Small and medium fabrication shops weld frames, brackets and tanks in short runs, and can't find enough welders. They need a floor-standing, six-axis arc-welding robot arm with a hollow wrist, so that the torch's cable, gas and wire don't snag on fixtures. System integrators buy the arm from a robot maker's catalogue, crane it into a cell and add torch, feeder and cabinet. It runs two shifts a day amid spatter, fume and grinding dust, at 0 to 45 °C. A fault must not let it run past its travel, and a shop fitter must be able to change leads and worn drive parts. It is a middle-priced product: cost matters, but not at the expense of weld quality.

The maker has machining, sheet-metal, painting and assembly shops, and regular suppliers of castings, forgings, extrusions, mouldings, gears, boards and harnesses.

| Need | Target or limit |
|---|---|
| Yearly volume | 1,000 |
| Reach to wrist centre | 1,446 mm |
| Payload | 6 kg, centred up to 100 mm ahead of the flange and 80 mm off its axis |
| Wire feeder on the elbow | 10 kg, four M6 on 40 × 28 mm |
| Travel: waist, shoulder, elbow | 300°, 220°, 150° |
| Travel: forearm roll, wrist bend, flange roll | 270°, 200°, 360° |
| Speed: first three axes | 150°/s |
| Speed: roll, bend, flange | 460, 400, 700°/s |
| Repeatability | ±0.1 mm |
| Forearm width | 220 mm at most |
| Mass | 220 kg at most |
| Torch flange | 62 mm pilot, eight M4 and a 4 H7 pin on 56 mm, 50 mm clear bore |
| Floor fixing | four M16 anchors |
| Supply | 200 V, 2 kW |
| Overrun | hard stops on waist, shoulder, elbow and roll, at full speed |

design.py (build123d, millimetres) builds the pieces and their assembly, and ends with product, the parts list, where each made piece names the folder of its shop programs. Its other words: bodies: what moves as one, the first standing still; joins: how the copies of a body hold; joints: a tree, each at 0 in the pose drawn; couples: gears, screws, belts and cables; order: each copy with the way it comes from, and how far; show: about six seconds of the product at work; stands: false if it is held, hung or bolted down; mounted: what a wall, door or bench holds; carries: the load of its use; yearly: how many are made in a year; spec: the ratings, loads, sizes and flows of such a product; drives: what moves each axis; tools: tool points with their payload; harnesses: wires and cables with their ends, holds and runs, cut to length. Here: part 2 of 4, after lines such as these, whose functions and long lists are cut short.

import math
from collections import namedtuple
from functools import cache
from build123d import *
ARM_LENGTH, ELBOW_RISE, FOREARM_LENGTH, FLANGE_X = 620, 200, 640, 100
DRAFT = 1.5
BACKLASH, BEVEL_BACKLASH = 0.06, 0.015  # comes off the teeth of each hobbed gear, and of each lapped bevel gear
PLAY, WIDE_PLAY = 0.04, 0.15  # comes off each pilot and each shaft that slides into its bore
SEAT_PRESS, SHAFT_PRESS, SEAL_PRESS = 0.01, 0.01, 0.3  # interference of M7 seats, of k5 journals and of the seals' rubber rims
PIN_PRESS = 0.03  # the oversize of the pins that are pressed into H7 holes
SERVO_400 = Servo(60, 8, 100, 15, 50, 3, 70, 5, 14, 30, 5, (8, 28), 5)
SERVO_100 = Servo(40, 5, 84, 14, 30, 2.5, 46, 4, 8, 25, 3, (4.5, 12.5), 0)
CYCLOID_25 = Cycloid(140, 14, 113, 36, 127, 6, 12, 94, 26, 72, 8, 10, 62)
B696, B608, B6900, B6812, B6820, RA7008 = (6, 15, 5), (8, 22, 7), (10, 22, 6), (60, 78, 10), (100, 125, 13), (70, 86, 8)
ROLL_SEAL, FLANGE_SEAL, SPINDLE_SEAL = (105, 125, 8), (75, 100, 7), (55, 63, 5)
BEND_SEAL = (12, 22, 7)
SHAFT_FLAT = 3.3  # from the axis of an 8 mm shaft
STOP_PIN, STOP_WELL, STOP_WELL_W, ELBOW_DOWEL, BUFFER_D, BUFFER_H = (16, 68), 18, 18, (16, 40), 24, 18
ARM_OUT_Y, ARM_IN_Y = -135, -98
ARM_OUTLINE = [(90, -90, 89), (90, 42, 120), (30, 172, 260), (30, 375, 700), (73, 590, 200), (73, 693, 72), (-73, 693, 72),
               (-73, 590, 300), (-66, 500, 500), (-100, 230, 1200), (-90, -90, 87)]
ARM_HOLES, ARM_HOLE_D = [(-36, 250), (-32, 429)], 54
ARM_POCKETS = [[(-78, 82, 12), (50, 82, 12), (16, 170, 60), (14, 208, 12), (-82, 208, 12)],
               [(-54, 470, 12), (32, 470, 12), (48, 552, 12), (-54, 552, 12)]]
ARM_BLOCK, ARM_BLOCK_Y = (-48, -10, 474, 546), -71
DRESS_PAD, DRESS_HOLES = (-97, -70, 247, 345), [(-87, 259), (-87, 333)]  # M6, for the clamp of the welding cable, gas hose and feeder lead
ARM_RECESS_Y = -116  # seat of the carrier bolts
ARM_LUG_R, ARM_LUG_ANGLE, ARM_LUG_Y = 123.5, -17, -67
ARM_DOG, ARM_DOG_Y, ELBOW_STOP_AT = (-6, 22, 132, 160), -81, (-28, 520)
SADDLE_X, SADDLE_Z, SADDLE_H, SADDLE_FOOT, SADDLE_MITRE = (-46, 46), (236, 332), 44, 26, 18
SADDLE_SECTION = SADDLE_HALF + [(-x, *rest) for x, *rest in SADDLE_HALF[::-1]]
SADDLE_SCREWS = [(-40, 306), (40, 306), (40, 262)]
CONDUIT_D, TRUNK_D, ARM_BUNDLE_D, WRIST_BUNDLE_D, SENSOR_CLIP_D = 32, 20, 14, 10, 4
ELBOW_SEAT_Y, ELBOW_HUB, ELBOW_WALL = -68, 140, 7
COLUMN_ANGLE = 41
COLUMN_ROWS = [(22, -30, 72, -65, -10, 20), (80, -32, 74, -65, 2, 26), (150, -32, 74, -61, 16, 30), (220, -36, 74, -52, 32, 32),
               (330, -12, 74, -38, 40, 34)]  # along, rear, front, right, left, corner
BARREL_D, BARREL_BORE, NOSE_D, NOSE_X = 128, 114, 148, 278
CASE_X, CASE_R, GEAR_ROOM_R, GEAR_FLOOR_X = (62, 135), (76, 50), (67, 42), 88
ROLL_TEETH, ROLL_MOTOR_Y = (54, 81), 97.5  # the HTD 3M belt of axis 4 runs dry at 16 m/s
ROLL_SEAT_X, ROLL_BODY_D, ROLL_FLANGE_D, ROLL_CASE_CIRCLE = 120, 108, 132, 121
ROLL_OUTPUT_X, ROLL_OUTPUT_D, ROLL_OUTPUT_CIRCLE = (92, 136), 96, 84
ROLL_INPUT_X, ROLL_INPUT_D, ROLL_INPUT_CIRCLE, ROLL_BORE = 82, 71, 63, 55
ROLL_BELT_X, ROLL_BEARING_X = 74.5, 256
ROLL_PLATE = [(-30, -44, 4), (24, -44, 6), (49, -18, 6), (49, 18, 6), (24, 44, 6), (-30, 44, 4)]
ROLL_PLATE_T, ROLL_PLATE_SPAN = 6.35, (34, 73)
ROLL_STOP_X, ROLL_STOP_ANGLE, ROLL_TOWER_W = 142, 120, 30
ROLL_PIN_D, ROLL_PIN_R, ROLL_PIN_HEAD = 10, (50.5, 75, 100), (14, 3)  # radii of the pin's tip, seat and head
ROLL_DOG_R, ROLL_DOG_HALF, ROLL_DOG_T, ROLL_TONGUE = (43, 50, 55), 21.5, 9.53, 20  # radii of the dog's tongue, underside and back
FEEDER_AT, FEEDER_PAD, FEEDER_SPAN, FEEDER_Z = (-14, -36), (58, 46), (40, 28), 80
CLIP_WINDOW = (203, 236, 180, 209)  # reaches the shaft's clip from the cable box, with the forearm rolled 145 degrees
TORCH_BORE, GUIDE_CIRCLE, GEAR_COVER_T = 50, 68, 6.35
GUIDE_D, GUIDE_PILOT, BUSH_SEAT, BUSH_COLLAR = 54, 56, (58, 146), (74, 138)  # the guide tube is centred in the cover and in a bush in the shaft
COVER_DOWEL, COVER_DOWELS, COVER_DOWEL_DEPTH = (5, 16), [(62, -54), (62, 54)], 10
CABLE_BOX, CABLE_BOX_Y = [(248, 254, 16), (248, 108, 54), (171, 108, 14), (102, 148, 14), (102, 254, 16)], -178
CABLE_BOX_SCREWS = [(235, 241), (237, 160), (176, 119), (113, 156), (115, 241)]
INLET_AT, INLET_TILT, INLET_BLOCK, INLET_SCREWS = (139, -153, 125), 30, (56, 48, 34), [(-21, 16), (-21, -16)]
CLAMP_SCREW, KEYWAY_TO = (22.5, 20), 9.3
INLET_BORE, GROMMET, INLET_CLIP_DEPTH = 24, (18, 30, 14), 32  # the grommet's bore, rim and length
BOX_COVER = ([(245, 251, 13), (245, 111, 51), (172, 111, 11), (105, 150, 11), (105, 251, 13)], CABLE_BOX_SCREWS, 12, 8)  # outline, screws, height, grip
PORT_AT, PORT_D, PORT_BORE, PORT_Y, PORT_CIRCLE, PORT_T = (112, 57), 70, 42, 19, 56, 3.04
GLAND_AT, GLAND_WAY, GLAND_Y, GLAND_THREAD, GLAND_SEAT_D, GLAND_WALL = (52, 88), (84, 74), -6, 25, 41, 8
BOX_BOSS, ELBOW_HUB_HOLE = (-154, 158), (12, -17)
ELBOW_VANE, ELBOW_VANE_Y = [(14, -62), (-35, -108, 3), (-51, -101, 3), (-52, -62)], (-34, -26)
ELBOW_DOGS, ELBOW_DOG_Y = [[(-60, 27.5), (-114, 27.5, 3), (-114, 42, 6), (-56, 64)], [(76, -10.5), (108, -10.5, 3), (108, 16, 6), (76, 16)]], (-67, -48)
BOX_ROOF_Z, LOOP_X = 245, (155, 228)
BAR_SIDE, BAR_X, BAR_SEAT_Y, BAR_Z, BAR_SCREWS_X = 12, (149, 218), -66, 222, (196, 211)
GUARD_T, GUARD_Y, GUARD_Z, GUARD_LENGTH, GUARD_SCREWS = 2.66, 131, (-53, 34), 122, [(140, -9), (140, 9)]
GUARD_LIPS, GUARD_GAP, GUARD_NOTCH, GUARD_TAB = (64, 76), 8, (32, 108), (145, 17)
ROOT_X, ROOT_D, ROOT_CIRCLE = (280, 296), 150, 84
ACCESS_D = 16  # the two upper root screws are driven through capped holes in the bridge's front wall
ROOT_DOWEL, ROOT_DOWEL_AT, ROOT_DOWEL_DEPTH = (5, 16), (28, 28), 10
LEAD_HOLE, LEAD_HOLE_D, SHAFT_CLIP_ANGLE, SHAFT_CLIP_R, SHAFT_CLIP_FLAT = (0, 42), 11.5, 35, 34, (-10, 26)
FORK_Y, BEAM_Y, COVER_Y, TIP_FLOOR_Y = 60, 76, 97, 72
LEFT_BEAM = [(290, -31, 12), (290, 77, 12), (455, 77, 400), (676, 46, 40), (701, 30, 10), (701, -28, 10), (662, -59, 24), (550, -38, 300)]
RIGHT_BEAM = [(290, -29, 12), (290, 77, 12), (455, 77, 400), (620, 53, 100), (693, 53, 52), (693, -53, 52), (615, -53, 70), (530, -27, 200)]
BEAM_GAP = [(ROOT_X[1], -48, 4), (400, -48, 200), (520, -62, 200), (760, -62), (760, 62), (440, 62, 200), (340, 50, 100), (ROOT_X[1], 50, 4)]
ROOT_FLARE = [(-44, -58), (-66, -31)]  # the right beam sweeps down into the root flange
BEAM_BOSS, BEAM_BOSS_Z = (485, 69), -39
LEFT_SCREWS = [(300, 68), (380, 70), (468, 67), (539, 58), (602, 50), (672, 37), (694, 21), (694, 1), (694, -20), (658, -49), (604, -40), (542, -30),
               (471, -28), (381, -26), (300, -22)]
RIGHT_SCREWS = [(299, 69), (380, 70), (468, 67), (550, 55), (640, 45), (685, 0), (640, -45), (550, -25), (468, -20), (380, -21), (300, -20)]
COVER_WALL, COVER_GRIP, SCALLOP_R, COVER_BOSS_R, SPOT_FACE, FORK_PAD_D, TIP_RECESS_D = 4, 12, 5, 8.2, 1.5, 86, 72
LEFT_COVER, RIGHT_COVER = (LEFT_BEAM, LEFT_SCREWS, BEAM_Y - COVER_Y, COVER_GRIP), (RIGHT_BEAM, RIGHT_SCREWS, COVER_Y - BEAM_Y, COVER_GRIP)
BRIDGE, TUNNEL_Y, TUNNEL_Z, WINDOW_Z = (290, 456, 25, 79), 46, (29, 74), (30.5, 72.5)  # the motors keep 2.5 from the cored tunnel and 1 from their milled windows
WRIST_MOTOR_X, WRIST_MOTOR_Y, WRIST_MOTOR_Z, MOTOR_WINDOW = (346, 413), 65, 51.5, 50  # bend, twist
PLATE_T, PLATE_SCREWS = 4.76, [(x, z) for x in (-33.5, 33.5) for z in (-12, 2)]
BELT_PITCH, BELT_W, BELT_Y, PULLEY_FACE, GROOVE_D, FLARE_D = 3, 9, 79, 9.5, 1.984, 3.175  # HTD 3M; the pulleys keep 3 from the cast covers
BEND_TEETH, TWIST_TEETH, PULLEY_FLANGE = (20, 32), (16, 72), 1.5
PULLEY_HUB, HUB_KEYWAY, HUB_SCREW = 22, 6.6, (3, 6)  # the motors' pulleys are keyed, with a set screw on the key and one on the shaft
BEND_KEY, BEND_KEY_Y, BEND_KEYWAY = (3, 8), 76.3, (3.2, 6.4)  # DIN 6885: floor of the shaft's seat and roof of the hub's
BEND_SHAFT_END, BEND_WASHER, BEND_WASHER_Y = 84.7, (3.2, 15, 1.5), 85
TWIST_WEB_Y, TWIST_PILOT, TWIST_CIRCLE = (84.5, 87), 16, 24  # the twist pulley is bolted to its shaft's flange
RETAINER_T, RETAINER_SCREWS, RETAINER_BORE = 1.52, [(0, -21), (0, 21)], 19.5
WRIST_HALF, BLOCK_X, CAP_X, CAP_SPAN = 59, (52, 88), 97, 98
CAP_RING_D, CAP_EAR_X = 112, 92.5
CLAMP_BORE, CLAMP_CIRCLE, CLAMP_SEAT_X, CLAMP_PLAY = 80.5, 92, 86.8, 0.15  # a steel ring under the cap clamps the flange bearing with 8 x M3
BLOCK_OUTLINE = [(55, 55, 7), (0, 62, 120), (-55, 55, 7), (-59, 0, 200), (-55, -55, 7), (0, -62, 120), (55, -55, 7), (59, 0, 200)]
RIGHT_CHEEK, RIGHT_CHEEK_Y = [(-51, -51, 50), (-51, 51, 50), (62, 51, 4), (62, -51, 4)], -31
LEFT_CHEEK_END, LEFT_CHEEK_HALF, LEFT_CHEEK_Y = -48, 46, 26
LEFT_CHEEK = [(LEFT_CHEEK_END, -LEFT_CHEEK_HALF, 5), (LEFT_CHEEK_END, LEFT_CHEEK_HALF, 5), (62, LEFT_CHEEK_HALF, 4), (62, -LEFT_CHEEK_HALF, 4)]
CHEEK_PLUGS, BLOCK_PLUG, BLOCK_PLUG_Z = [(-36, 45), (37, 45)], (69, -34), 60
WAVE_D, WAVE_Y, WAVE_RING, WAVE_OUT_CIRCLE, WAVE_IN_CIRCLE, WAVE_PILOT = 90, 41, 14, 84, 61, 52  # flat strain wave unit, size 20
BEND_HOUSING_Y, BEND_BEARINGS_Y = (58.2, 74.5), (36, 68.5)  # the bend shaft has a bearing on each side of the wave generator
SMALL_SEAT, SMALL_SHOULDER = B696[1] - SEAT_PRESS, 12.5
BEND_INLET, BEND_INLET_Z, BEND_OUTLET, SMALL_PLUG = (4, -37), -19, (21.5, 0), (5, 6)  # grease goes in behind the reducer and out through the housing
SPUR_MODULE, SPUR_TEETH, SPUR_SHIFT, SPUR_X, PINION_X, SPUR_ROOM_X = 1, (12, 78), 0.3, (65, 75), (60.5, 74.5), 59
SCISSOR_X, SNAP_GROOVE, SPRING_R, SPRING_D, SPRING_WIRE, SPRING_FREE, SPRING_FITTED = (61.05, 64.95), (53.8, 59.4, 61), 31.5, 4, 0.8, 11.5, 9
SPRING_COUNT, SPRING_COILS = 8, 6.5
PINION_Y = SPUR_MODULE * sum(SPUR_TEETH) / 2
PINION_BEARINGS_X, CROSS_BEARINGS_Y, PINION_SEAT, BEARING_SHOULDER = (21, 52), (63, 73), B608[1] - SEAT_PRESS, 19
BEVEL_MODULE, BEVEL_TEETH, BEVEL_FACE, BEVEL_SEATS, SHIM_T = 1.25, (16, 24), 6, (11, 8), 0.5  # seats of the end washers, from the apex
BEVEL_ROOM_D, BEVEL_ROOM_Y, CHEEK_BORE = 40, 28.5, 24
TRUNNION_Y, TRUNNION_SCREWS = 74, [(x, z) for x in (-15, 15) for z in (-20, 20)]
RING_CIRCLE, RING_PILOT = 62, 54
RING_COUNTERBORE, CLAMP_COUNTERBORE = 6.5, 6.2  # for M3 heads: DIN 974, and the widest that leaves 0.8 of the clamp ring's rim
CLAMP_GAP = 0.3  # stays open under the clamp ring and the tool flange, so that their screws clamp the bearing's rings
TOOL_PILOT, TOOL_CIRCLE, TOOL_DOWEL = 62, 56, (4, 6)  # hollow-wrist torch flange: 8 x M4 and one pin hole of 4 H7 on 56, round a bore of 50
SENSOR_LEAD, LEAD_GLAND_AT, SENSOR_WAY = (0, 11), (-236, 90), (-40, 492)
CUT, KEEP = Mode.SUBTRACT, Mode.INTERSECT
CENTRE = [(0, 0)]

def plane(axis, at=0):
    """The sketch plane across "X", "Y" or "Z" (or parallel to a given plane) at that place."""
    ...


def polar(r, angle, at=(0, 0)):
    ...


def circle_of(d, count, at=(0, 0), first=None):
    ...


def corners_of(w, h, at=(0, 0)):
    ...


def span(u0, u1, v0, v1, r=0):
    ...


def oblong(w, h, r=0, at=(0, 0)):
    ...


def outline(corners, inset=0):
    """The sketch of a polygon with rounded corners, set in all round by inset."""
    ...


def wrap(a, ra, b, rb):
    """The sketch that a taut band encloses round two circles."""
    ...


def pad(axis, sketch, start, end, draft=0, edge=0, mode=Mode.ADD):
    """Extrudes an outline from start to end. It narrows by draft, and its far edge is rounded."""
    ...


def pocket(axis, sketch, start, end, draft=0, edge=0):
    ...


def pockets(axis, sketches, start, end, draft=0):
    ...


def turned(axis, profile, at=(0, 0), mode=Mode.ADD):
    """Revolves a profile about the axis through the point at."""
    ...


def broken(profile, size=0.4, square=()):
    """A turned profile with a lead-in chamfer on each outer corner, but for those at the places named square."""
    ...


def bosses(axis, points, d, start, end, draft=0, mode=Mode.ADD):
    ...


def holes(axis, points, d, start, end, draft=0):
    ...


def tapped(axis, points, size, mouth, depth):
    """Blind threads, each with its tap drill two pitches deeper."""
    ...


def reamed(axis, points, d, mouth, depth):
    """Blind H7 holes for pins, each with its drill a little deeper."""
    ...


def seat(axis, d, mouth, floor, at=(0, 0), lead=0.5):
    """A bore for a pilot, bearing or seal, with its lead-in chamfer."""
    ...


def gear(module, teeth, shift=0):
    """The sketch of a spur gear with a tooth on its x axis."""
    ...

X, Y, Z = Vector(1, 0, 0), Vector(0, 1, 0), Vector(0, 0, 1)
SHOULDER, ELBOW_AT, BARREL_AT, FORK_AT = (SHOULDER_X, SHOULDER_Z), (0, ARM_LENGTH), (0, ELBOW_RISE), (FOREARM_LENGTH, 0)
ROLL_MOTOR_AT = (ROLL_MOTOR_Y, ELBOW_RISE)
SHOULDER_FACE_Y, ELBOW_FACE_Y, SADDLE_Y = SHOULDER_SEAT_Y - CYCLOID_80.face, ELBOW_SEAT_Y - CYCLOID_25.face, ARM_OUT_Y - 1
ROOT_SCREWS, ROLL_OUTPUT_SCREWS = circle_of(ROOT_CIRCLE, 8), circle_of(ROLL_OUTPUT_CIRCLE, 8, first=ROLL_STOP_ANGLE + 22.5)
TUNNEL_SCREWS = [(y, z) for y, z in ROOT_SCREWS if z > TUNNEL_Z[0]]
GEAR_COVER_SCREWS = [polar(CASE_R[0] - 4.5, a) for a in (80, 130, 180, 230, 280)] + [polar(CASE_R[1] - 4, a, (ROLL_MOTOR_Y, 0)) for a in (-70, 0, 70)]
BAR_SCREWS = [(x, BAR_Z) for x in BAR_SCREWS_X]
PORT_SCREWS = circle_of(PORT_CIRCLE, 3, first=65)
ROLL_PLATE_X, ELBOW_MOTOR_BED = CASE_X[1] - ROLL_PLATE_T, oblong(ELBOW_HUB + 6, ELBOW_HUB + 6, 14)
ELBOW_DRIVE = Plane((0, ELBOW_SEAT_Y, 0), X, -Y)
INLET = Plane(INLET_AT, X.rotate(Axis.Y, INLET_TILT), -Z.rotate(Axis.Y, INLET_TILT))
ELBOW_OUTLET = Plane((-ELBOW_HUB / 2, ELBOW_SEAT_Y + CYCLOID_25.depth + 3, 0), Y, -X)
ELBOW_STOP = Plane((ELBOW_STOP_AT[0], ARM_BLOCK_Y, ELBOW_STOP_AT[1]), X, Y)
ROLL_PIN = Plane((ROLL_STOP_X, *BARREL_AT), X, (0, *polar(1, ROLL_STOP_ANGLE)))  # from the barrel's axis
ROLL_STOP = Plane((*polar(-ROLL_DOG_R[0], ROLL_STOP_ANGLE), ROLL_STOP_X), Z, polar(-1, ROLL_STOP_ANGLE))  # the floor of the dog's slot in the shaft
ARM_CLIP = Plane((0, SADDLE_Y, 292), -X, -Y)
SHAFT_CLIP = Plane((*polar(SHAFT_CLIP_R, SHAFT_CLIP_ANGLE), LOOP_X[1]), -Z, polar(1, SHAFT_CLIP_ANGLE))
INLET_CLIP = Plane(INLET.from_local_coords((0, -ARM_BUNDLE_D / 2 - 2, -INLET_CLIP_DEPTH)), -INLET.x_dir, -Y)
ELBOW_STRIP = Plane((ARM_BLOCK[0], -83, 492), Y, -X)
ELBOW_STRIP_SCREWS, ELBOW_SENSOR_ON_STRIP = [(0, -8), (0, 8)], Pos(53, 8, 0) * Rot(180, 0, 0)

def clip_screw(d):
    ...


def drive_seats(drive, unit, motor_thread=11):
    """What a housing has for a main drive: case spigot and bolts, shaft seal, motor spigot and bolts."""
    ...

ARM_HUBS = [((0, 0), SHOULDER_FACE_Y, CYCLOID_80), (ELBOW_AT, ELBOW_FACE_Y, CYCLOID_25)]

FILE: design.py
@cache
def lower_arm_casting():
    with BuildPart() as casting:
        pad("Y", ARM_OUTLINE, ARM_OUT_Y, SHOULDER_FACE_Y + 5, DRAFT)
        pocket("X", [(SHOULDER_FACE_Y - 1, -100), (SHOULDER_FACE_Y - 1, 85, 60), (ARM_IN_Y, 135, 150), (ARM_IN_Y, 700), (0, 700), (0, -100)], -120, 120)
        fillet([e for e in casting.edges() if abs((e % 0.5).Y) < 0.7 and e.length < 400 and not (abs((e % 0.5).X) > 0.999 and e.length > 20)], 5)
        pad("Y", span(SADDLE_X[0] + 40, SADDLE_X[1] + 2, SADDLE_Z[0] - 4, SADDLE_Z[1] + 4, 6), ARM_OUT_Y + 5, ARM_IN_Y - 1, DRAFT, 3)
        pad("Y", span(SADDLE_X[0] - 2, SADDLE_X[1] + 2, SADDLE_Z[0] - 4, SADDLE_Z[1] + 4, 6), ARM_OUT_Y + 5, SADDLE_Y, DRAFT)
        pad("Y", span(ARM_BLOCK[0] - 2, *ARM_BLOCK[1:], 6), ARM_IN_Y - 2, ARM_BLOCK_Y, DRAFT, 3)
        pad("Y", span(*ARM_DOG, 4), ARM_IN_Y - 2, ARM_DOG_Y, DRAFT, 1.5)
        pad("Y", span(*DRESS_PAD, 8), ARM_OUT_Y + 5, ARM_IN_Y, DRAFT, 3)
        bosses("Y", [polar(ARM_LUG_R, 90 - ARM_LUG_ANGLE)], 11, ARM_IN_Y - 2, ARM_LUG_Y, 3)
        for at, face, unit in ARM_HUBS:
            bosses("Y", [at], unit.carrier + (36 if at == ELBOW_AT else 16), ARM_IN_Y - 2, face + 2, DRAFT)
            recess = unit.out_circle + 2 * unit.out_bolt + 8
            turned("Y", [(0, ARM_OUT_Y), (recess + 6, ARM_OUT_Y), (recess, ARM_RECESS_Y - 1.5, 4), (0, ARM_RECESS_Y - 1.5)], at, CUT)
        for at in ARM_HOLES:
            turned("Y", [(0, SADDLE_Y), (ARM_HOLE_D, SADDLE_Y), (ARM_HOLE_D - 2, ARM_OUT_Y + 5), (ARM_HOLE_D, ARM_IN_Y - 1), (ARM_HOLE_D + 4, ARM_IN_Y + 1),
                         (0, ARM_IN_Y + 1)], at, CUT)
        for hollow in ARM_POCKETS:
            pocket("Y", hollow, ARM_OUT_Y, ARM_RECESS_Y, 5, 4)
    return casting.part


def make_lower_arm():
    with BuildPart() as arm:
        add(lower_arm_casting())
        for at, face, unit in ARM_HUBS:
            bolts = circle_of(unit.out_circle, unit.out_bolts, at)
            seat("Y", unit.carrier, face + 2, face, at)
            holes("Y", bolts, unit.out_bolt + 1, ARM_RECESS_Y, face)
            holes("Y", bolts, 1.5 * unit.out_bolt + 2.5, ARM_RECESS_Y - 3, ARM_RECESS_Y)
            holes("Y", [at], 8, ARM_RECESS_Y - 3, ARM_RECESS_Y + 11)  # grease port
            holes("Y", [at], 6.8, ARM_RECESS_Y, face)
        tapped("Y", SADDLE_SCREWS, 6, SADDLE_Y, 12)
        tapped(ARM_CLIP, clip_screw(CONDUIT_D), 5, 0, -10)
        pocket("X", span(ARM_IN_Y + 4, 0, ARM_BLOCK[2] - 5, ARM_BLOCK[3] + 2), ARM_BLOCK[0], ARM_BLOCK[0] - 5)
        holes("Y", [SENSOR_WAY], 6.8, ARM_OUT_Y, ARM_BLOCK_Y)
        tapped(ELBOW_STRIP, ELBOW_STRIP_SCREWS, 4, 0, -9)
        reamed(ELBOW_STOP, CENTRE, ELBOW_DOWEL[0], 0, BUFFER_H - ELBOW_DOWEL[1])
        tapped("Y", DRESS_HOLES, 6, ARM_IN_Y, -12)
    return arm.part


def make_conduit_saddle():
    length, lean = SADDLE_Z[1] - SADDLE_Z[0], SADDLE_H * math.tan(math.radians(SADDLE_MITRE))
    with BuildPart() as saddle:
        pad("Z", SADDLE_SECTION, 0, length)
        pad("X", [(0, 0), (0, length), (-SADDLE_H, length - lean), (-SADDLE_H, lean)], *SADDLE_X, mode=KEEP)
        holes("Y", [(x, z - SADDLE_Z[0]) for x, z in SADDLE_SCREWS], 6.6, -SADDLE_H, 0)
    return saddle.part


# ================================================================ elbow housing
def on_barrel(points):
    return [(y, z + ELBOW_RISE) for y, z in points]


def column(wall=0):
    """The neck that leans forward from the elbow hub to the barrel."""
    up = Plane((0, 0, 0), -Z.rotate(Axis.Y, -COLUMN_ANGLE), X.rotate(Axis.Y, -COLUMN_ANGLE))
    with BuildPart() as neck:
        loft([up.offset(u) * outline(span(*sizes), wall) for u, *sizes in COLUMN_ROWS[bool(wall):]])
    return neck.part


def stop_tower(foot, top, r):
    """The outline of the roll stop's boss on the barrel, or of the well in it: half widths, and the radius of its top."""
    return [polar(v, ROLL_STOP_ANGLE + 90, polar(u, ROLL_STOP_ANGLE, BARREL_AT)) for u, v in ((48, foot), (48, -foot), (r, -top), (r, top))]


@cache
def elbow_skin():
    motor_y = ELBOW_SEAT_Y + CYCLOID_25.motor
    with BuildPart() as skin:
        add(column())
        pad("Y", oblong(ELBOW_HUB, ELBOW_HUB, 26), ELBOW_SEAT_Y - 20, motor_y + 30)
        fillet(skin.edges(Select.NEW), 10)
        pocket("Y", oblong(2 * ELBOW_HUB, 2 * ELBOW_HUB), ELBOW_SEAT_Y, ELBOW_SEAT_Y - 20)
        pocket("Y", oblong(ELBOW_HUB + 2, ELBOW_HUB + 2, 12), motor_y, motor_y + 30)
        bosses("Y", [PORT_AT], PORT_D + 3, -20, PORT_Y, 2)
        fillet(skin.edges(Select.NEW), 8)
        bosses("X", [BARREL_AT], BARREL_D, CASE_X[0], 380)
        fillet(skin.edges(Select.NEW), 14)
        holes("X", [BARREL_AT], NOSE_D + 20, NOSE_X - 8, 380)
        turned("X", [(0, 249), (BARREL_D - 5, 249), (NOSE_D, 259, 4), (NOSE_D, NOSE_X), (0, NOSE_X)], BARREL_AT)
        pad("X", wrap(BARREL_AT, CASE_R[0], ROLL_MOTOR_AT, CASE_R[1]), *CASE_X)
        pad("Y", CABLE_BOX, -20, CABLE_BOX_Y, 1.1)
        turned("Y", [(0, -52), (40, -52, 12), (40, GLAND_Y), (0, GLAND_Y)], GLAND_AT)
        pad("Y", ELBOW_VANE, *ELBOW_VANE_Y)
        for dog in ELBOW_DOGS:
            pad("Y", dog, *ELBOW_DOG_Y)
        turned("X", [(0, 242), (16, 242), (14, 249, 2), (0, 249)], BOX_BOSS)
        pad(INLET, oblong(*INLET_BLOCK[:2], 5), -6, 0)
        pad("Z", oblong(*FEEDER_PAD, 5, FEEDER_AT), ELBOW_HUB / 2 - 5, FEEDER_Z)
        pad("X", stop_tower(34, 14, ROLL_PIN_R[2]), ROLL_STOP_X - ROLL_TOWER_W / 2, ROLL_STOP_X + ROLL_TOWER_W / 2)
    return skin.part


@cache
def elbow_room():
    """Cable box, neck, barrel and gear case as the cores leave them"""
    with BuildPart() as room:
        pad("Y", outline(CABLE_BOX, ELBOW_WALL + 2), CABLE_BOX_Y - 10, -34)
        holes("Y", CABLE_BOX_SCREWS, 14, CABLE_BOX_Y - 10, CABLE_BOX_Y + 20)
        pocket(INLET, span(-28, -14, -26, 34), -16, 0)
        pocket(INLET_CLIP, span(10, 28, -8, INLET_CLIP_DEPTH, 3), 0, -17)
        add(column(ELBOW_WALL))
        pocket("Y", outline(ELBOW_MOTOR_BED, -ELBOW_WALL), GLAND_Y - GLAND_WALL, 40)  # full walls under the motor's and the gland's seats
        holes("Y", [GLAND_AT], GLAND_SEAT_D + 2 * ELBOW_WALL, GLAND_Y - GLAND_WALL, 40)
        pocket("Y", wrap(BAR_SCREWS[0], 9, BAR_SCREWS[1], 9), BAR_SEAT_Y, -30)
        pad("Y", wrap(GLAND_AT, 13.5, GLAND_WAY, 13.5), GLAND_Y - GLAND_WALL, -47, edge=9)
        turned("X", [(0, 50), (2 * CASE_R[0] - 2, 50), (2 * CASE_R[0] - 2, CASE_X[1] + 3), (BARREL_D - 2, CASE_X[1] + 3), (BARREL_D - 2, 244), (NOSE_D, 250),
                     (NOSE_D, 300), (0, 300)], BARREL_AT, CUT)
        pad("Y", span(CASE_X[1] + 6, 185, ELBOW_RISE, BOX_ROOF_Z, 6), -70, -20)
        bosses("X", [BARREL_AT], BARREL_BORE, CASE_X[1], NOSE_X + 10)
        pad("X", stop_tower(21, 8, ROLL_PIN_R[1]), CASE_X[1], 2 * ROLL_STOP_X - CASE_X[1])
        pad("Y", span(*CLIP_WINDOW, 6), -70, -20)
        bosses("X", [BARREL_AT], ROLL_BODY_D - 5, ROLL_SEAT_X - 5, CASE_X[1])
        bosses("X", [BARREL_AT], 2 * GEAR_ROOM_R[0] - 5, GEAR_FLOOR_X, ROLL_SEAT_X - 2.5)
        pad("X", wrap(BARREL_AT, GEAR_ROOM_R[0] + 0.5, ROLL_MOTOR_AT, GEAR_ROOM_R[1]), CASE_X[0] - 10, GEAR_FLOOR_X)
        holes("X", on_barrel(COVER_DOWELS), 14, CASE_X[0] - 10, GEAR_FLOOR_X)
        bosses("Y", [PORT_AT], PORT_BORE, -20, PORT_Y + 10)
    return room.part


def make_elbow_housing():
    motor_y = ELBOW_SEAT_Y + CYCLOID_25.motor
    with BuildPart() as housing:
        add(elbow_skin())
        add(elbow_room(), mode=CUT)
        pocket("Y", ELBOW_MOTOR_BED, motor_y, motor_y + 30)
        drive_seats(ELBOW_DRIVE, CYCLOID_25, 16)
        holes(ELBOW_OUTLET, CENTRE, 8, 0, -10)
        holes(ELBOW_OUTLET, CENTRE, 6.8, 0, -15)
        holes("X", [BARREL_AT], 2 * GEAR_ROOM_R[0], GEAR_FLOOR_X, ROLL_SEAT_X)
        seat("X", ROLL_BODY_D, ROLL_SEAT_X, CASE_X[1], BARREL_AT)
        tapped("X", circle_of(ROLL_CASE_CIRCLE, 12, BARREL_AT), 5, ROLL_SEAT_X, 10)
        seat("X", B6820[1], NOSE_X, ROLL_BEARING_X - 0.5, BARREL_AT)  # the outer ring floats; the reducer locates the shaft
        holes("X", [ROLL_MOTOR_AT], SERVO_400.spigot, GEAR_FLOOR_X, CASE_X[1])
        pocket("X", span(BARREL_D / 2 + 1, 160, ELBOW_RISE - 70, ELBOW_RISE + 70), ROLL_PLATE_X, CASE_X[1])
        tapped("X", corners_of(*ROLL_PLATE_SPAN, ROLL_MOTOR_AT), 5, ROLL_PLATE_X, -11)
        tapped("X", on_barrel(GEAR_COVER_SCREWS), 4, CASE_X[0], 11)
        reamed("X", on_barrel(COVER_DOWELS), COVER_DOWEL[0], CASE_X[0], COVER_DOWEL_DEPTH)
        holes(ROLL_PIN, CENTRE, ROLL_PIN_D, 0, ROLL_PIN_R[2])
        tapped("Z", corners_of(*FEEDER_SPAN, FEEDER_AT), 6, FEEDER_Z, -12)
        tapped("Z", [ELBOW_HUB_HOLE], 5, -ELBOW_HUB / 2, 8)
        tapped("Y", CABLE_BOX_SCREWS, 4, CABLE_BOX_Y, 10)
        tapped("Y", [(PORT_AT[0] + x, PORT_AT[1] + z) for x, z in PORT_SCREWS], 4, PORT_Y, -9)
        holes("Y", [GLAND_AT], GLAND_THREAD, GLAND_Y, GLAND_Y - 13)
        holes("Y", [GLAND_AT], GLAND_SEAT_D, GLAND_Y, 40)
        holes(INLET, CENTRE, INLET_BORE, 0, -14)
        tapped(INLET_CLIP, clip_screw(ARM_BUNDLE_D), 5, 0, -10)
        tapped(INLET, INLET_SCREWS, 5, 0, -9)
        tapped("Y", BAR_SCREWS, 4, BAR_SEAT_Y, 9.2)
    return housing.part


def make_clip_bar():
    """Takes the wrist leads' clip on the bench; its own screws face the cable box's opening"""
    half = BAR_SIDE / 2
    with BuildPart() as bar:
        pad("Z", oblong(BAR_SIDE, BAR_SIDE), 0, BAR_X[1] - BAR_X[0])
        holes("X", [(0, x - BAR_X[0]) for x in BAR_SCREWS_X], 4.5, -half, half)
        holes("Y", [(0, LOOP_X[0] + x - BAR_X[0]) for x, _ in clip_screw(WRIST_BUNDLE_D)], 5, -half, half)
    return bar.part


def make_conduit_clamp():
    """A slit block that the cross screw draws shut on the conduit's end."""
    length, width, height = INLET_BLOCK
    with BuildPart() as clamp:
        pad("Z", oblong(length, width, 5), 0, height)
        holes("Z", CENTRE, CONDUIT_D, 0, height)
        pocket("Z", span(0, length, -1, 1), 0, height)
        holes("Z", INLET_SCREWS, 5.5, 0, height)
        holes("Y", [CLAMP_SCREW], 5.5, -width / 2, 0)
        holes("Y", [CLAMP_SCREW], 5, 0, width / 2)
    return clamp.part


def scallop(corners, at, half, beyond):
    """A U round a screw near a lid's edge, open toward that edge."""
    to_edge = outline(list(corners)).outer_wire().distance_to_with_closest_points(at)[1] - Vector(at)
    angle, far = math.degrees(math.atan2(to_edge.Y, to_edge.X)), to_edge.length + beyond
    return [(*polar(v, angle + 90, polar(u, angle, at)), r) for u, v, r in ((-half, -half, half - 0.5), (far, -half, 0), (far, half, 0), (-half, half, half - 0.5))]


@cache
def cover_casting(corners, screws, height, grip, wall=COVER_WALL):
    """A shallow cast lid on z = 0, with a boss and an open scallop for each screw. A negative height gives the other hand."""
    way, inset = math.copysign(1, height), abs(height) * math.tan(math.radians(3))
    with BuildPart(mode=Mode.PRIVATE) as hollow:
        loft([outline(list(corners), wall), plane("Z", height - way * wall) * outline(list(corners), wall + inset)], ruled=True)
        pockets("Z", [scallop(corners, at, COVER_BOSS_R, 0) for at in screws], height, 0, 2)
    with BuildPart() as lid:
        pad("Z", list(corners), 0, height, 3, 5)
        pockets("Z", [scallop(corners, at, SCALLOP_R, 2) for at in screws], height, way * (grip + SPOT_FACE), 3)
        add(hollow.part, mode=CUT)
    return lid.part


def cover(corners, screws, height, grip):
    with BuildPart() as lid:
        add(cover_casting(tuple(corners), tuple(screws), height, grip))
        holes("Z", screws, 4.5, 0, height)
        holes("Z", screws, 9, math.copysign(grip, height), height)
    return lid.part


def make_left_cover():
    return cover(*LEFT_COVER)


def make_right_cover():
    return cover(*RIGHT_COVER)


def make_box_cover():
    return cover(*BOX_COVER)


def make_gear_cover():
    """Closes the case of the axis 4 belt and reducer from behind"""
    with BuildPart() as lid:
        pad("Z", wrap((0, 0), CASE_R[0], (ROLL_MOTOR_Y, 0), CASE_R[1]), 0, GEAR_COVER_T)
        seat("Z", GUIDE_PILOT, 0, GEAR_COVER_T)
        holes("Z", COVER_DOWELS, COVER_DOWEL[0] + 0.1, 0, GEAR_COVER_T)
        holes("Z", GEAR_COVER_SCREWS, 4.5, 0, GEAR_COVER_T)
        holes("Z", circle_of(GUIDE_CIRCLE, 4), 4, 0, GEAR_COVER_T)
    return lid.part


def make_port_cover():
    with BuildPart() as lid:
        bosses("Z", CENTRE, PORT_D, 0, PORT_T)
        holes("Z", PORT_SCREWS, 4.5, 0, PORT_T)
    return lid.part


def make_motor_guard():
    """A sheet channel round the axis 4 motor and its plugs, held by a tab."""
    t, (low, high), (tab_end, tab_half) = GUARD_T, GUARD_Z, GUARD_TAB
    with BuildPart() as guard:
        pad("X", [(GUARD_LIPS[0], low), (GUARD_Y, low, 2 * t), (GUARD_Y, high, 2 * t), (GUARD_LIPS[1], high), (GUARD_LIPS[1], high - t),
                  (GUARD_Y - t, high - t, t), (GUARD_Y - t, low + t, t), (GUARD_LIPS[0], low + t)], GUARD_GAP, GUARD_LENGTH)
        pad("Z", [(GUARD_GAP, GUARD_Y - t), (0, GUARD_Y - t, 2 * t), (0, tab_end), (t, tab_end), (t, GUARD_Y, t), (GUARD_GAP, GUARD_Y)], -tab_half, tab_half)
        pocket("Z", span(0, GUARD_NOTCH[0], 0, GUARD_NOTCH[1]), low, low + t)
        holes("X", GUARD_SCREWS, 5.5, 0, t)
    return guard.part


# ---------------------------------------------------------------- axis 4, turned about the forearm's axis
def pulley_d(teeth):
    return round(teeth * BELT_PITCH / math.pi - 0.76, 2)


def pulley_grooves(teeth):
    """Centres and diameter of the grooves' flared mouths, and of their round floors."""
    return [(circle_of(pulley_d(teeth) + 2.1, teeth), FLARE_D), (circle_of(pulley_d(teeth) - 0.5, teeth), GROOVE_D)]


def belt_rim(teeth, start, way=1):
    """A pulley's profile from its open side over the teeth to its flange."""
    d, end = pulley_d(teeth), start + way * PULLEY_FACE
    return [(d, start), (d, end), (d + 5, end), (d + 5, end + way * PULLEY_FLANGE)]


def belt_teeth(teeth, start):
    for centres, d in pulley_grooves(teeth):
        holes("Z", centres, d, start, start + PULLEY_FACE)


ROLL_JOURNAL, ROOT_PILOT, ROLL_SHOULDER_X = B6820[0] + SHAFT_PRESS, B6820[0] - WIDE_PLAY, ROLL_BEARING_X + B6820[2]
ROLL_PULLEY_X = (ROLL_BELT_X - PULLEY_FLANGE, ROLL_BELT_X + PULLEY_FACE)
ROLL_MOTOR_PULLEY = broken([(SERVO_400.shaft, ROLL_BELT_X), *belt_rim(ROLL_TEETH[0], ROLL_BELT_X), (26, ROLL_PULLEY_X[1] + PULLEY_FLANGE),
                            (26, CASE_X[1] - 4), (SERVO_400.shaft, CASE_X[1] - 4)], 0.3)
ROLL_PULLEY = broken([*belt_rim(ROLL_TEETH[1], ROLL_PULLEY_X[1], -1), (ROLL_BORE, ROLL_PULLEY_X[0]), (ROLL_BORE, ROLL_INPUT_X),
                      (ROLL_INPUT_D, ROLL_INPUT_X), (ROLL_INPUT_D, ROLL_PULLEY_X[1])], 0.3)
ROLL_SHAFT = broken([(BUSH_COLLAR[0], ROLL_OUTPUT_X[1]), (ROLL_OUTPUT_D, ROLL_OUTPUT_X[1]), (ROLL_OUTPUT_D, ROLL_OUTPUT_X[1] - 2),
                     (99.5, ROLL_OUTPUT_X[1] - 2), (99.5, 147), (62, 147), (62, 204), (72, 204), (72, 254), (99.5, 254), (ROLL_JOURNAL, 255),
                     (ROLL_JOURNAL, ROLL_SHOULDER_X), (ROLL_SEAL[0], ROLL_SHOULDER_X), (ROLL_SEAL[0], NOSE_X), (ROOT_PILOT, NOSE_X),
                     (ROOT_PILOT, ROOT_X[0] + 2), (TORCH_BORE, ROOT_X[0] + 2), (TORCH_BORE, 156), (ROLL_BORE, 156), (ROLL_BORE, BUSH_SEAT[1]), BUSH_SEAT,
                     (BUSH_SEAT[0], BUSH_COLLAR[1]), BUSH_COLLAR], square=(147, 204, 254))
GUIDE_TUBE = broken([(TORCH_BORE, -4), (78, -4), (78, 0), (GUIDE_PILOT - WIDE_PLAY, 0), (GUIDE_PILOT - WIDE_PLAY, 6), (GUIDE_D - WIDE_PLAY, 6),
                     (GUIDE_D - WIDE_PLAY, 98), (TORCH_BORE, 98)])

GUIDE_BUSH = broken([(GUIDE_D, ROLL_OUTPUT_X[1]), (BUSH_COLLAR[0] - 0.5, ROLL_OUTPUT_X[1]), (BUSH_COLLAR[0] - 0.5, BUSH_COLLAR[1]),
                     (BUSH_SEAT[0] + PIN_PRESS, BUSH_COLLAR[1]), (BUSH_SEAT[0] + PIN_PRESS, BUSH_SEAT[1] - 0.5), (GUIDE_D, BUSH_SEAT[1] - 0.5)])
ROLL_STOP_PIN = broken([(0, ROLL_PIN_R[0]), (ROLL_PIN_D + PIN_PRESS, ROLL_PIN_R[0]), (ROLL_PIN_D + PIN_PRESS, ROLL_PIN_R[2]), (ROLL_PIN_HEAD[0], ROLL_PIN_R[2]),
                        (ROLL_PIN_HEAD[0], ROLL_PIN_R[2] + ROLL_PIN_HEAD[1]), (0, ROLL_PIN_R[2] + ROLL_PIN_HEAD[1])])
ROLL_DOG_SLOT = ROLL_TONGUE + 0.3


def spur_teeth(module, teeth, start, end, shift=0):
    """Cuts the gaps between the teeth out of a turned blank."""
    gaps = Face(Wire.make_circle(module * (teeth / 2 + 3)), [gear(module, teeth, shift).outer_wire()])
    pocket("Z", gaps, start, end)


def make_roll_motor_pulley():
    with BuildPart() as wheel:
        turned("Z", ROLL_MOTOR_PULLEY)
        pocket("Z", span(0, KEYWAY_TO, -SERVO_400.key / 2, SERVO_400.key / 2), CASE_X[0], CASE_X[1])  # DIN 6885, 5 x 5
        belt_teeth(ROLL_TEETH[0], ROLL_BELT_X)
    return wheel.part


def make_roll_pulley():
    with BuildPart() as wheel:
        turned("Z", ROLL_PULLEY)
        holes("Z", circle_of(ROLL_INPUT_CIRCLE, 6), 3.4, *ROLL_PULLEY_X)
        belt_teeth(ROLL_TEETH[1], ROLL_BELT_X)
    return wheel.part


def make_roll_motor_plate():
    """Carries the axis 4 motor and its guard, and slides in its slots to tension the belt."""
    with BuildPart() as plate:
        pad("Z", ROLL_PLATE, 0, ROLL_PLATE_T)
        holes("Z", CENTRE, SERVO_400.spigot + 0.3, 0, ROLL_PLATE_T)
        holes("Z", circle_of(SERVO_400.circle, 4) + [(y - ROLL_MOTOR_Y, z) for y, z in GUARD_SCREWS], 5, 0, ROLL_PLATE_T)
        for at in corners_of(*ROLL_PLATE_SPAN):
            pocket("Z", oblong(10, 5.8, 2.9, at), 0, ROLL_PLATE_T)
    return plate.part


def make_roll_shaft():
    with BuildPart() as shaft:
        turned("Z", ROLL_SHAFT)
        holes("Z", ROLL_OUTPUT_SCREWS, 5, ROLL_OUTPUT_X[1], 148)
        tapped("Z", ROOT_SCREWS, 6, ROOT_X[0] + 2, -14)
        reamed("Z", [ROOT_DOWEL_AT], ROOT_DOWEL[0], ROOT_X[0] + 2, -ROOT_DOWEL_DEPTH)
        pocket(ROLL_STOP, oblong(24, ROLL_DOG_SLOT), 0, 10)
        tapped(ROLL_STOP, CENTRE, 5, 0, -8.5)
        holes("Z", [LEAD_HOLE], LEAD_HOLE_D, 253, ROOT_X[1])
        pocket(SHAFT_CLIP, span(*SHAFT_CLIP_FLAT, -20, 20), 0, 5)
        holes(SHAFT_CLIP, clip_screw(WRIST_BUNDLE_D), 5, 0, -12)
    return shaft.part


def make_guide_tube():
    """Keeps the torch cable off the reducer's fast input sleeve."""
    with BuildPart() as tube:
        turned("Z", GUIDE_TUBE)
        holes("Z", circle_of(GUIDE_CIRCLE, 4), 4.5, -4, 0)
    return tube.part


def make_guide_bush():
    """Turns with the roll shaft round the guide tube's tip; the reducer's output shuts its collar in."""
    with BuildPart() as bush:
        turned("Z", GUIDE_BUSH)
    return bush.part


def make_roll_dog():
    """An arc on the shaft's rim. Its tongue takes the blow; the screw, sunk in a notch, only keeps it there."""
    floor, under, back = ROLL_DOG_R
    with BuildPart() as dog:
        pad("Z", [(0, 0), polar(2 * back, -ROLL_DOG_HALF), polar(2 * back, ROLL_DOG_HALF)], 0, ROLL_DOG_T)
        turned("Z", span(2 * under, 2 * back, 0, ROLL_DOG_T), mode=KEEP)
        pad("Z", span(floor, under + 1, -ROLL_TONGUE / 2, ROLL_TONGUE / 2), 0, ROLL_DOG_T)
        pocket("Z", span(under, back + 1, -5, 5), 0, ROLL_DOG_T)
        holes("Z", [(under - 1, side * ROLL_TONGUE / 2) for side in (1, -1)], 1.5, 0, ROLL_DOG_T)
        holes("X", [(0, ROLL_DOG_T / 2)], 5.5, floor, under)
    return dog.part


def make_roll_stop_pin():
    with BuildPart() as pin:
        turned("Z", ROLL_STOP_PIN)
    return pin.part


# ================================================================ forearm
BEAMS = [(-1, RIGHT_BEAM, RIGHT_SCREWS, WRIST_MOTOR_X[0]), (1, LEFT_BEAM, LEFT_SCREWS, WRIST_MOTOR_X[1])]


def plate_bed(x):
    return span(x - 43, x + 43, WINDOW_Z[0], WRIST_MOTOR_Z + 10, 4)


def motor_window(x):
    return span(x - MOTOR_WINDOW / 2, x + MOTOR_WINDOW / 2, *WINDOW_Z, 6.5)


@cache
def forearm_casting():
    with BuildPart() as casting:
        for side, corners, _, _ in BEAMS:
            rims = [plane("Y", side * y) * outline(corners, inset) for y, inset in ((46, 9), (FORK_Y + 6, -0.3), (BEAM_Y, 0))]
            loft(rims, ruled=True)
        loft([plane("Y", y) * outline([(ROOT_X[0] + 8, z), (ROOT_X[1] + 1, z, 8), (338, -26, 70), (470, -22), (470, 10), (ROOT_X[0] + 8, 10)])
              for y, z in ROOT_FLARE], ruled=True)
        pocket("Z", BEAM_GAP, -100, 100)
        turned("X", [(0, ROOT_X[0]), (ROOT_D, ROOT_X[0]), (ROOT_D, ROOT_X[1], 4), (0, ROOT_X[1])])
        bosses("Z", [BEAM_BOSS], 12, -24, BEAM_BOSS_Z)
        pad("Y", span(BRIDGE[0] + 1, BRIDGE[1], BRIDGE[2], BRIDGE[3] - 0.5, 9), -FORK_Y - 8, FORK_Y + 8)
        pocket("Y", span(ROOT_X[1], BRIDGE[1] - 6, *TUNNEL_Z, 3), -TUNNEL_Y, TUNNEL_Y)
        for side, _, _, motor_x in BEAMS:
            pocket("Y", outline(motor_window(motor_x), SPOT_FACE), 0, side * BEAM_Y)
            pocket("Y", motor_window(motor_x), 0, -side * BEAM_Y)
            bosses("Y", [FORK_AT], FORK_PAD_D, side * FORK_Y, side * (FORK_Y + 4))
            pocket("Y", [(312, -10, 6), (455, -10, 6), (455, 20, 6), (312, 20, 6)], side * BEAM_Y, side * (FORK_Y + 7), 5, 3)
            pocket("Y", [(470, -10, 6), (590, -20, 6), (590, 38, 6), (470, 56, 6)], side * BEAM_Y, side * (FORK_Y + 9), 5, 3)
    return casting.part


def make_forearm():
    with BuildPart() as forearm:
        add(forearm_casting())
        seat("X", B6820[0], ROOT_X[0], ROOT_X[0] + 2)
        holes("X", CENTRE, TORCH_BORE, *ROOT_X)
        holes("X", ROOT_SCREWS, 6.6, *ROOT_X)
        holes("X", TUNNEL_SCREWS, ACCESS_D, BRIDGE[1] - 10, BRIDGE[1])
        reamed("X", [ROOT_DOWEL_AT], ROOT_DOWEL[0], ROOT_X[0] + 2, ROOT_DOWEL[1] - ROOT_DOWEL_DEPTH + 1)
        holes("X", [LEAD_HOLE], LEAD_HOLE_D, ROOT_X[0], ROOT_X[1] + 4)
        for side, _, screws, motor_x in BEAMS:
            tapped("Y", screws, 4, side * BEAM_Y, -side * 9.5)
            pocket("Y", plate_bed(motor_x), side * BEAM_Y, side * WRIST_MOTOR_Y)
            pocket("Y", motor_window(motor_x), side * BEAM_Y, side * TUNNEL_Y)
            tapped("Y", [(motor_x + x, WRIST_MOTOR_Z + z) for x, z in PLATE_SCREWS], 4, side * WRIST_MOTOR_Y, -side * 8.5)
        holes("Y", [FORK_AT], TIP_RECESS_D, -BEAM_Y, -TIP_FLOOR_Y)
        seat("Y", WAVE_PILOT, -TIP_FLOOR_Y, -FORK_Y, FORK_AT)
        holes("Y", circle_of(WAVE_IN_CIRCLE, 12, FORK_AT), 3.4, -FORK_Y, -BEAM_Y)
        seat("Y", B6812[1], BEAM_Y, FORK_Y + 1.5, FORK_AT)
        holes("Y", [FORK_AT], B6812[1] - 4, FORK_Y, BEAM_Y)
    return forearm.part


def make_motor_plate():
    """Slides in its slots to tension the belt"""
    with BuildPart() as plate:
        pad("Z", [(-41, -20.2, 3), (41, -20.2, 3), (41, 8.5, 3), (21, 8.5, 2), (21, 20.2, 4), (-21, 20.2, 4), (-21, 8.5, 2), (-41, 8.5, 3)], 0, PLATE_T)
        holes("Z", CENTRE, SERVO_100.spigot + 0.3, 0, PLATE_T)
        holes("Z", circle_of(SERVO_100.circle, 4), 4, 0, PLATE_T)
        for at in PLATE_SCREWS:
            pocket("Z", oblong(8, 4.8, 2.4, at), 0, PLATE_T)
    return plate.part


def make_bearing_retainer():
    """Holds the outer ring of the bend shaft's locating bearing"""
    with BuildPart() as retainer:
        pad("Z", oblong(28, 52, 13), 0, RETAINER_T)
        holes("Z", CENTRE, RETAINER_BORE, 0, RETAINER_T)
        holes("Z", RETAINER_SCREWS, 3.4, 0, RETAINER_T)
    return retainer.part


# ---------------------------------------------------------------- belt drives, z outward from the forearm's middle
HUB_Y, HUB_SCREW_Y = WRIST_MOTOR_Y + SERVO_100.spigot_h + 1, WRIST_MOTOR_Y + sum(SERVO_100.key_span) / 2  # the hub stops on the shaft's shoulder


def motor_pulley_profile(teeth):
    """A motor's pulley guides the belt with its hub, a driven one with a flange on the other side."""
    bore = SERVO_100.shaft
    return broken([(bore, HUB_Y), (PULLEY_HUB, HUB_Y), (PULLEY_HUB, BELT_Y), *belt_rim(teeth, BELT_Y)[:2], (bore, BELT_Y + PULLEY_FACE)], 0.3)


PULLEY_END = BELT_Y + PULLEY_FACE + PULLEY_FLANGE
BEND_PULLEY = broken([(B6900[0], BEND_HOUSING_Y[1]), (12.4, BEND_HOUSING_Y[1]), (12.4, BEND_HOUSING_Y[1] + 0.7), (17, BEND_HOUSING_Y[1] + 0.7), (17, BELT_Y),
                      *belt_rim(BEND_TEETH[1], BELT_Y), (16, PULLEY_END), (16, BEND_WASHER_Y), (B6900[0], BEND_WASHER_Y)], 0.3)
TWIST_PULLEY = broken([(TWIST_PILOT, TWIST_WEB_Y[0]), (56, TWIST_WEB_Y[0]), (56, BELT_Y), *belt_rim(TWIST_TEETH[1], BELT_Y), (56, PULLEY_END),
                       (56, TWIST_WEB_Y[1]), (TWIST_PILOT, TWIST_WEB_Y[1])], 0.3)


def motor_pulley(teeth):
    """The keyway ends inside the hub, so that the rim under the teeth stays whole."""
    with BuildPart() as wheel:
        turned("Z", motor_pulley_profile(teeth))
        pocket("Z", span(0, HUB_KEYWAY, -SERVO_100.key / 2, SERVO_100.key / 2, 1.2), HUB_Y, BELT_Y - 1)
        for axis in "XY":
            holes(axis, [(0, HUB_SCREW_Y)], HUB_SCREW[0], 0, PULLEY_HUB)
        belt_teeth(teeth, BELT_Y)
    return wheel.part


def make_bend_motor_pulley():
    return motor_pulley(BEND_TEETH[0])


def make_bend_pulley():
    """Keyed, and drawn against the bearing's inner ring by an end screw."""
    with BuildPart() as wheel:
        turned("Z", BEND_PULLEY)
        pocket("Z", span(0, BEND_KEYWAY[1], -BEND_KEY[0] / 2, BEND_KEY[0] / 2), BEND_HOUSING_Y[1], PULLEY_END)
        belt_teeth(BEND_TEETH[1], BELT_Y)
    return wheel.part


def make_twist_motor_pulley():
    return motor_pulley(TWIST_TEETH[0])


def make_twist_pulley():
    """Dished, so that the cross shaft's outer bearing lies next to the belt."""
    with BuildPart() as wheel:
        turned("Z", TWIST_PULLEY)
        holes("Z", circle_of(TWIST_CIRCLE, 4), 3.4, *TWIST_WEB_Y)
        belt_teeth(TWIST_TEETH[1], BELT_Y)
    return wheel.part


JOURNAL, CROSS_END, TRUNNION_END = B608[0] - 0.01, PINION_Y + BEVEL_SEATS[0] + 0.4, CROSS_BEARINGS_Y[1] + B608[2]
BEND_JOURNALS = (B696[0] - 0.01, B6900[0] - 0.01)
BEND_SHAFT = broken([(0, BEND_BEARINGS_Y[0]), (BEND_JOURNALS[0], BEND_BEARINGS_Y[0]), (BEND_JOURNALS[0], WAVE_Y + 1), (JOURNAL, WAVE_Y + 1), (JOURNAL, 57),
                     (BEND_SEAL[0], 57), (BEND_SEAL[0], BEND_BEARINGS_Y[1]), (BEND_JOURNALS[1], BEND_BEARINGS_Y[1]), (BEND_JOURNALS[1], BEND_SHAFT_END),
                     (0, BEND_SHAFT_END)], 0.3)
CROSS_SHAFT = broken([(0, CROSS_END), (JOURNAL, CROSS_END), (JOURNAL, TRUNNION_END), (11.5, TRUNNION_END), (11.5, TRUNNION_END + 0.7),
                      (32, TRUNNION_END + 0.7), (32, TWIST_WEB_Y[0]), (TWIST_PILOT - PLAY, TWIST_WEB_Y[0]), (TWIST_PILOT - PLAY, TWIST_WEB_Y[1]),
                      (0, TWIST_WEB_Y[1])], 0.3)
BEND_SHAFT_FLATS, CROSS_SHAFT_FLATS = [(SHAFT_FLAT, WAVE_Y, 57)], [(SHAFT_FLAT, 55, 61)]  # from the axis, start, end
BEND_HOUSING = broken([(BEND_SEAL[1], BEND_HOUSING_Y[0]), (WAVE_PILOT - PLAY / 2, BEND_HOUSING_Y[0]), (WAVE_PILOT - PLAY / 2, TIP_FLOOR_Y), (69, TIP_FLOOR_Y),
                       (69, BEND_HOUSING_Y[1]), (B6900[1], BEND_HOUSING_Y[1]), (B6900[1], BEND_BEARINGS_Y[1]), (RETAINER_BORE, BEND_BEARINGS_Y[1]),
                       (RETAINER_BORE, BEND_HOUSING_Y[0] + BEND_SEAL[2]), (BEND_SEAL[1], BEND_HOUSING_Y[0] + BEND_SEAL[2])], 0.3)


def make_bend_housing():
    """One turned pilot centres the circular spline, the bend shaft's seal and outer bearing, and the forearm's bore on each other."""
    with BuildPart() as housing:
        turned("Z", BEND_HOUSING)
        holes("Z", circle_of(WAVE_IN_CIRCLE, 12), 3.4, *BEND_HOUSING_Y)
        tapped("Z", RETAINER_SCREWS, 3, BEND_HOUSING_Y[1], -7.5)
        tapped("Z", [BEND_OUTLET], SMALL_PLUG[0], BEND_HOUSING_Y[1], -8)
        holes("Z", [BEND_OUTLET], 4.2, *BEND_HOUSING_Y)
    return housing.part


def flats(cuts):
    for height, start, end in cuts:
        pocket("Z", span(height, height + 3, -5, 5), start, end)


def make_bend_shaft():
    with BuildPart() as shaft:
        turned("Z", BEND_SHAFT)
        flats(BEND_SHAFT_FLATS)
        pocket("X", span(-BEND_KEY[0] / 2, BEND_KEY[0] / 2, BEND_KEY_Y, PULLEY_END, 1.2), *BEND_KEYWAY)
        tapped("Z", CENTRE, 3, BEND_SHAFT_END, -7.5)
    return shaft.part


def make_cross_shaft():
    with BuildPart() as shaft:
        turned("Z", CROSS_SHAFT)
        flats(CROSS_SHAFT_FLATS)
        tapped("Z", CENTRE, 4, CROSS_END, 8)
        holes("Z", circle_of(TWIST_CIRCLE, 4), 3, TRUNNION_END, TWIST_WEB_Y[0])
    return shaft.part


# ================================================================ wrist: X toward the tool, Y along axis 5
CLAMP_X = (SPUR_X[1] + RA7008[2], CAP_X - FLANGE_SEAL[2])
CLAMP_RING = broken([(d, x) for d, x, _ in span(CLAMP_BORE, FLANGE_SEAL[1] - CLAMP_PLAY, *CLAMP_X)], 0.3)


@cache
def wrist_casting():
    with BuildPart() as casting:
        pad("X", BLOCK_OUTLINE, BLOCK_X[1], BLOCK_X[0], edge=3)
        pad("Y", RIGHT_CHEEK, -WRIST_HALF, RIGHT_CHEEK_Y, edge=3)
        pad("Y", LEFT_CHEEK, WRIST_HALF, LEFT_CHEEK_Y, edge=2)
        pad("Z", span(BLOCK_X[0] + 4, BLOCK_X[1] - 1, -24, 24, 4), 50, 66, 3, 2)
        bosses("Z", [BLOCK_PLUG], 16, 50, BLOCK_PLUG_Z, 5)
    return casting.part


def make_wrist_body():
    pinion = (PINION_Y, 0)
    with BuildPart() as body:
        add(wrist_casting())
        seat("X", FLANGE_SEAL[1], BLOCK_X[1], CLAMP_X[0] - CLAMP_GAP)
        seat("X", RA7008[1], CLAMP_X[0] - CLAMP_GAP, SPUR_X[1])
        tapped("X", circle_of(CLAMP_CIRCLE, 8), 3, CLAMP_X[0] - CLAMP_GAP, -9)
        holes("X", CENTRE, 81, SPUR_X[1], SPUR_ROOM_X)
        seat("X", SPINDLE_SEAL[1], SPUR_ROOM_X, BLOCK_X[0] + 2)
        holes("X", CENTRE, TORCH_BORE + 1, BLOCK_X[0], SPUR_X[0])
        holes("X", [pinion], B608[1] + 0.5, BLOCK_X[1], SPUR_ROOM_X)
        holes("X", [pinion], PINION_SEAT, BLOCK_X[1], PINION_BEARINGS_X[1])
        holes("X", [pinion], BEARING_SHOULDER, *PINION_BEARINGS_X)
        holes("X", [pinion], PINION_SEAT, 0, PINION_BEARINGS_X[0] + B608[2])
        seat("X", CHEEK_BORE, LEFT_CHEEK_END, PINION_BEARINGS_X[0] - 0.5, pinion)
        tapped("X", corners_of(CAP_SPAN, CAP_SPAN), 4, BLOCK_X[1], -9)
        seat("Y", WAVE_D, -WRIST_HALF, -WAVE_Y)
        tapped("Y", circle_of(WAVE_OUT_CIRCLE, 12), 3, -WAVE_Y, 7)
        seat("Y", SMALL_SEAT, -WAVE_Y, -BEND_BEARINGS_Y[0])
        holes("Y", CENTRE, SMALL_SHOULDER, -WAVE_Y, 0.7 - BEND_BEARINGS_Y[0])
        tapped("Z", [BEND_INLET], SMALL_PLUG[0], RIGHT_CHEEK[0][1], 8)
        holes("Z", [BEND_INLET], 4.2, RIGHT_CHEEK[0][1], BEND_INLET_Z + 3)
        holes("Y", [(BEND_INLET[0], BEND_INLET_Z)], 3.4, -WAVE_Y, BEND_INLET[1])
        seat("Y", BEVEL_ROOM_D, WRIST_HALF, BEVEL_ROOM_Y)
        tapped("Y", TRUNNION_SCREWS, 4, WRIST_HALF, -11.5)
        holes("Z", CHEEK_PLUGS, 8, LEFT_CHEEK_HALF, LEFT_CHEEK_HALF - 11)
        holes("Z", CHEEK_PLUGS, 6.8, LEFT_CHEEK_HALF, 0)
        holes("Z", [BLOCK_PLUG], 8, BLOCK_PLUG_Z, BLOCK_PLUG_Z - 11)
        holes("Z", [BLOCK_PLUG], 6.8, BLOCK_PLUG_Z, 0)
    return body.part


def make_clamp_ring():
    """Clamps the crossed roller bearing's outer ring, centres the cap, and is the flange seal's shoulder"""
    with BuildPart() as ring:
        turned("Z", CLAMP_RING)
        holes("Z", circle_of(CLAMP_CIRCLE, 8), 3.4, *CLAMP_X)
        holes("Z", circle_of(CLAMP_CIRCLE, 8), CLAMP_COUNTERBORE, CLAMP_SEAT_X, CLAMP_X[1])
    return ring.part


def make_wrist_cap():
    """Lies flat on the block, closes the gear room and carries the flange seal. The screw heads on its ears stay behind the tool's pilot."""
    with BuildPart() as cap:
        pad("Z", BLOCK_OUTLINE, BLOCK_X[1], CAP_EAR_X)
        bosses("Z", CENTRE, CAP_RING_D, CAP_EAR_X, CAP_X)
        seat("Z", FLANGE_SEAL[1], CAP_X, CAP_EAR_X)
        seat("Z", FLANGE_SEAL[1], BLOCK_X[1], CAP_EAR_X)
        holes("Z", corners_of(CAP_SPAN, CAP_SPAN), 4.5, BLOCK_X[1], CAP_X)
    return cap.part


TOOL_FLANGE = broken([(RING_PILOT, SPUR_X[1] + CLAMP_GAP), (RA7008[0], SPUR_X[1] + CLAMP_GAP), (RA7008[0], SPUR_X[1] + RA7008[2]),
                      (FLANGE_SEAL[0], SPUR_X[1] + RA7008[2]), (FLANGE_SEAL[0], CAP_X),
                      (TOOL_PILOT, CAP_X), (TOOL_PILOT, FLANGE_X), (TORCH_BORE, FLANGE_X), (TORCH_BORE, SPUR_X[1] + 3), (RING_PILOT, SPUR_X[1] + 3)], 0.3)
RING_TIP, PINION_TIP = (SPUR_MODULE * (SPUR_TEETH[1] + 2 - 2 * SPUR_SHIFT), SPUR_MODULE * (SPUR_TEETH[0] + 2 + 2 * SPUR_SHIFT))
RING_NECK, PINION_END = SPINDLE_SEAL[0] - PLAY, BEVEL_SEATS[1] + 0.4
RING_GEAR = broken([(TORCH_BORE, 54.5), (RING_NECK, 54.5), (RING_NECK, SPUR_X[0]), (RING_TIP, SPUR_X[0]), (RING_TIP, SPUR_X[1]),
                    (RING_PILOT - PLAY, SPUR_X[1]), (RING_PILOT - PLAY, SPUR_X[1] + 2.5), (TORCH_BORE, SPUR_X[1] + 2.5)], 0.3)
SCISSOR_GEAR = broken([(SPINDLE_SEAL[0], SCISSOR_X[0]), (RING_TIP, SCISSOR_X[0]), (RING_TIP, SCISSOR_X[1]), (SPINDLE_SEAL[0], SCISSOR_X[1])], 0.3)
PINION_TURN, SCISSOR_TURN = (math.degrees(2 * gaps * BACKLASH / SPUR_MODULE / teeth) for gaps, teeth in zip((1, -2), SPUR_TEETH))
SPRING_ANGLES, WINDOW_DEPTH = [360 * (k + 0.5) / SPRING_COUNT for k in range(SPRING_COUNT)], SPRING_D / 2 + 0.1
TWIST_PINION = broken([(0, PINION_END), (JOURNAL, PINION_END), (JOURNAL, SPUR_ROOM_X), (10, SPUR_ROOM_X), (10, PINION_X[0]), (PINION_TIP, PINION_X[0]),
                       (PINION_TIP, PINION_X[1]), (0, PINION_X[1])], 0.3, square=[SPUR_ROOM_X])
TWIST_PINION_FLATS = [(SHAFT_FLAT, 7, 19)]
PINION_SPACER, CROSS_SPACER = ([(8.2, a + B608[2]), (11.6, a + B608[2]), (12, a + B608[2] + 0.2), (12, b - 0.2), (11.6, b), (8.2, b)]
                               for a, b in (PINION_BEARINGS_X, CROSS_BEARINGS_Y))
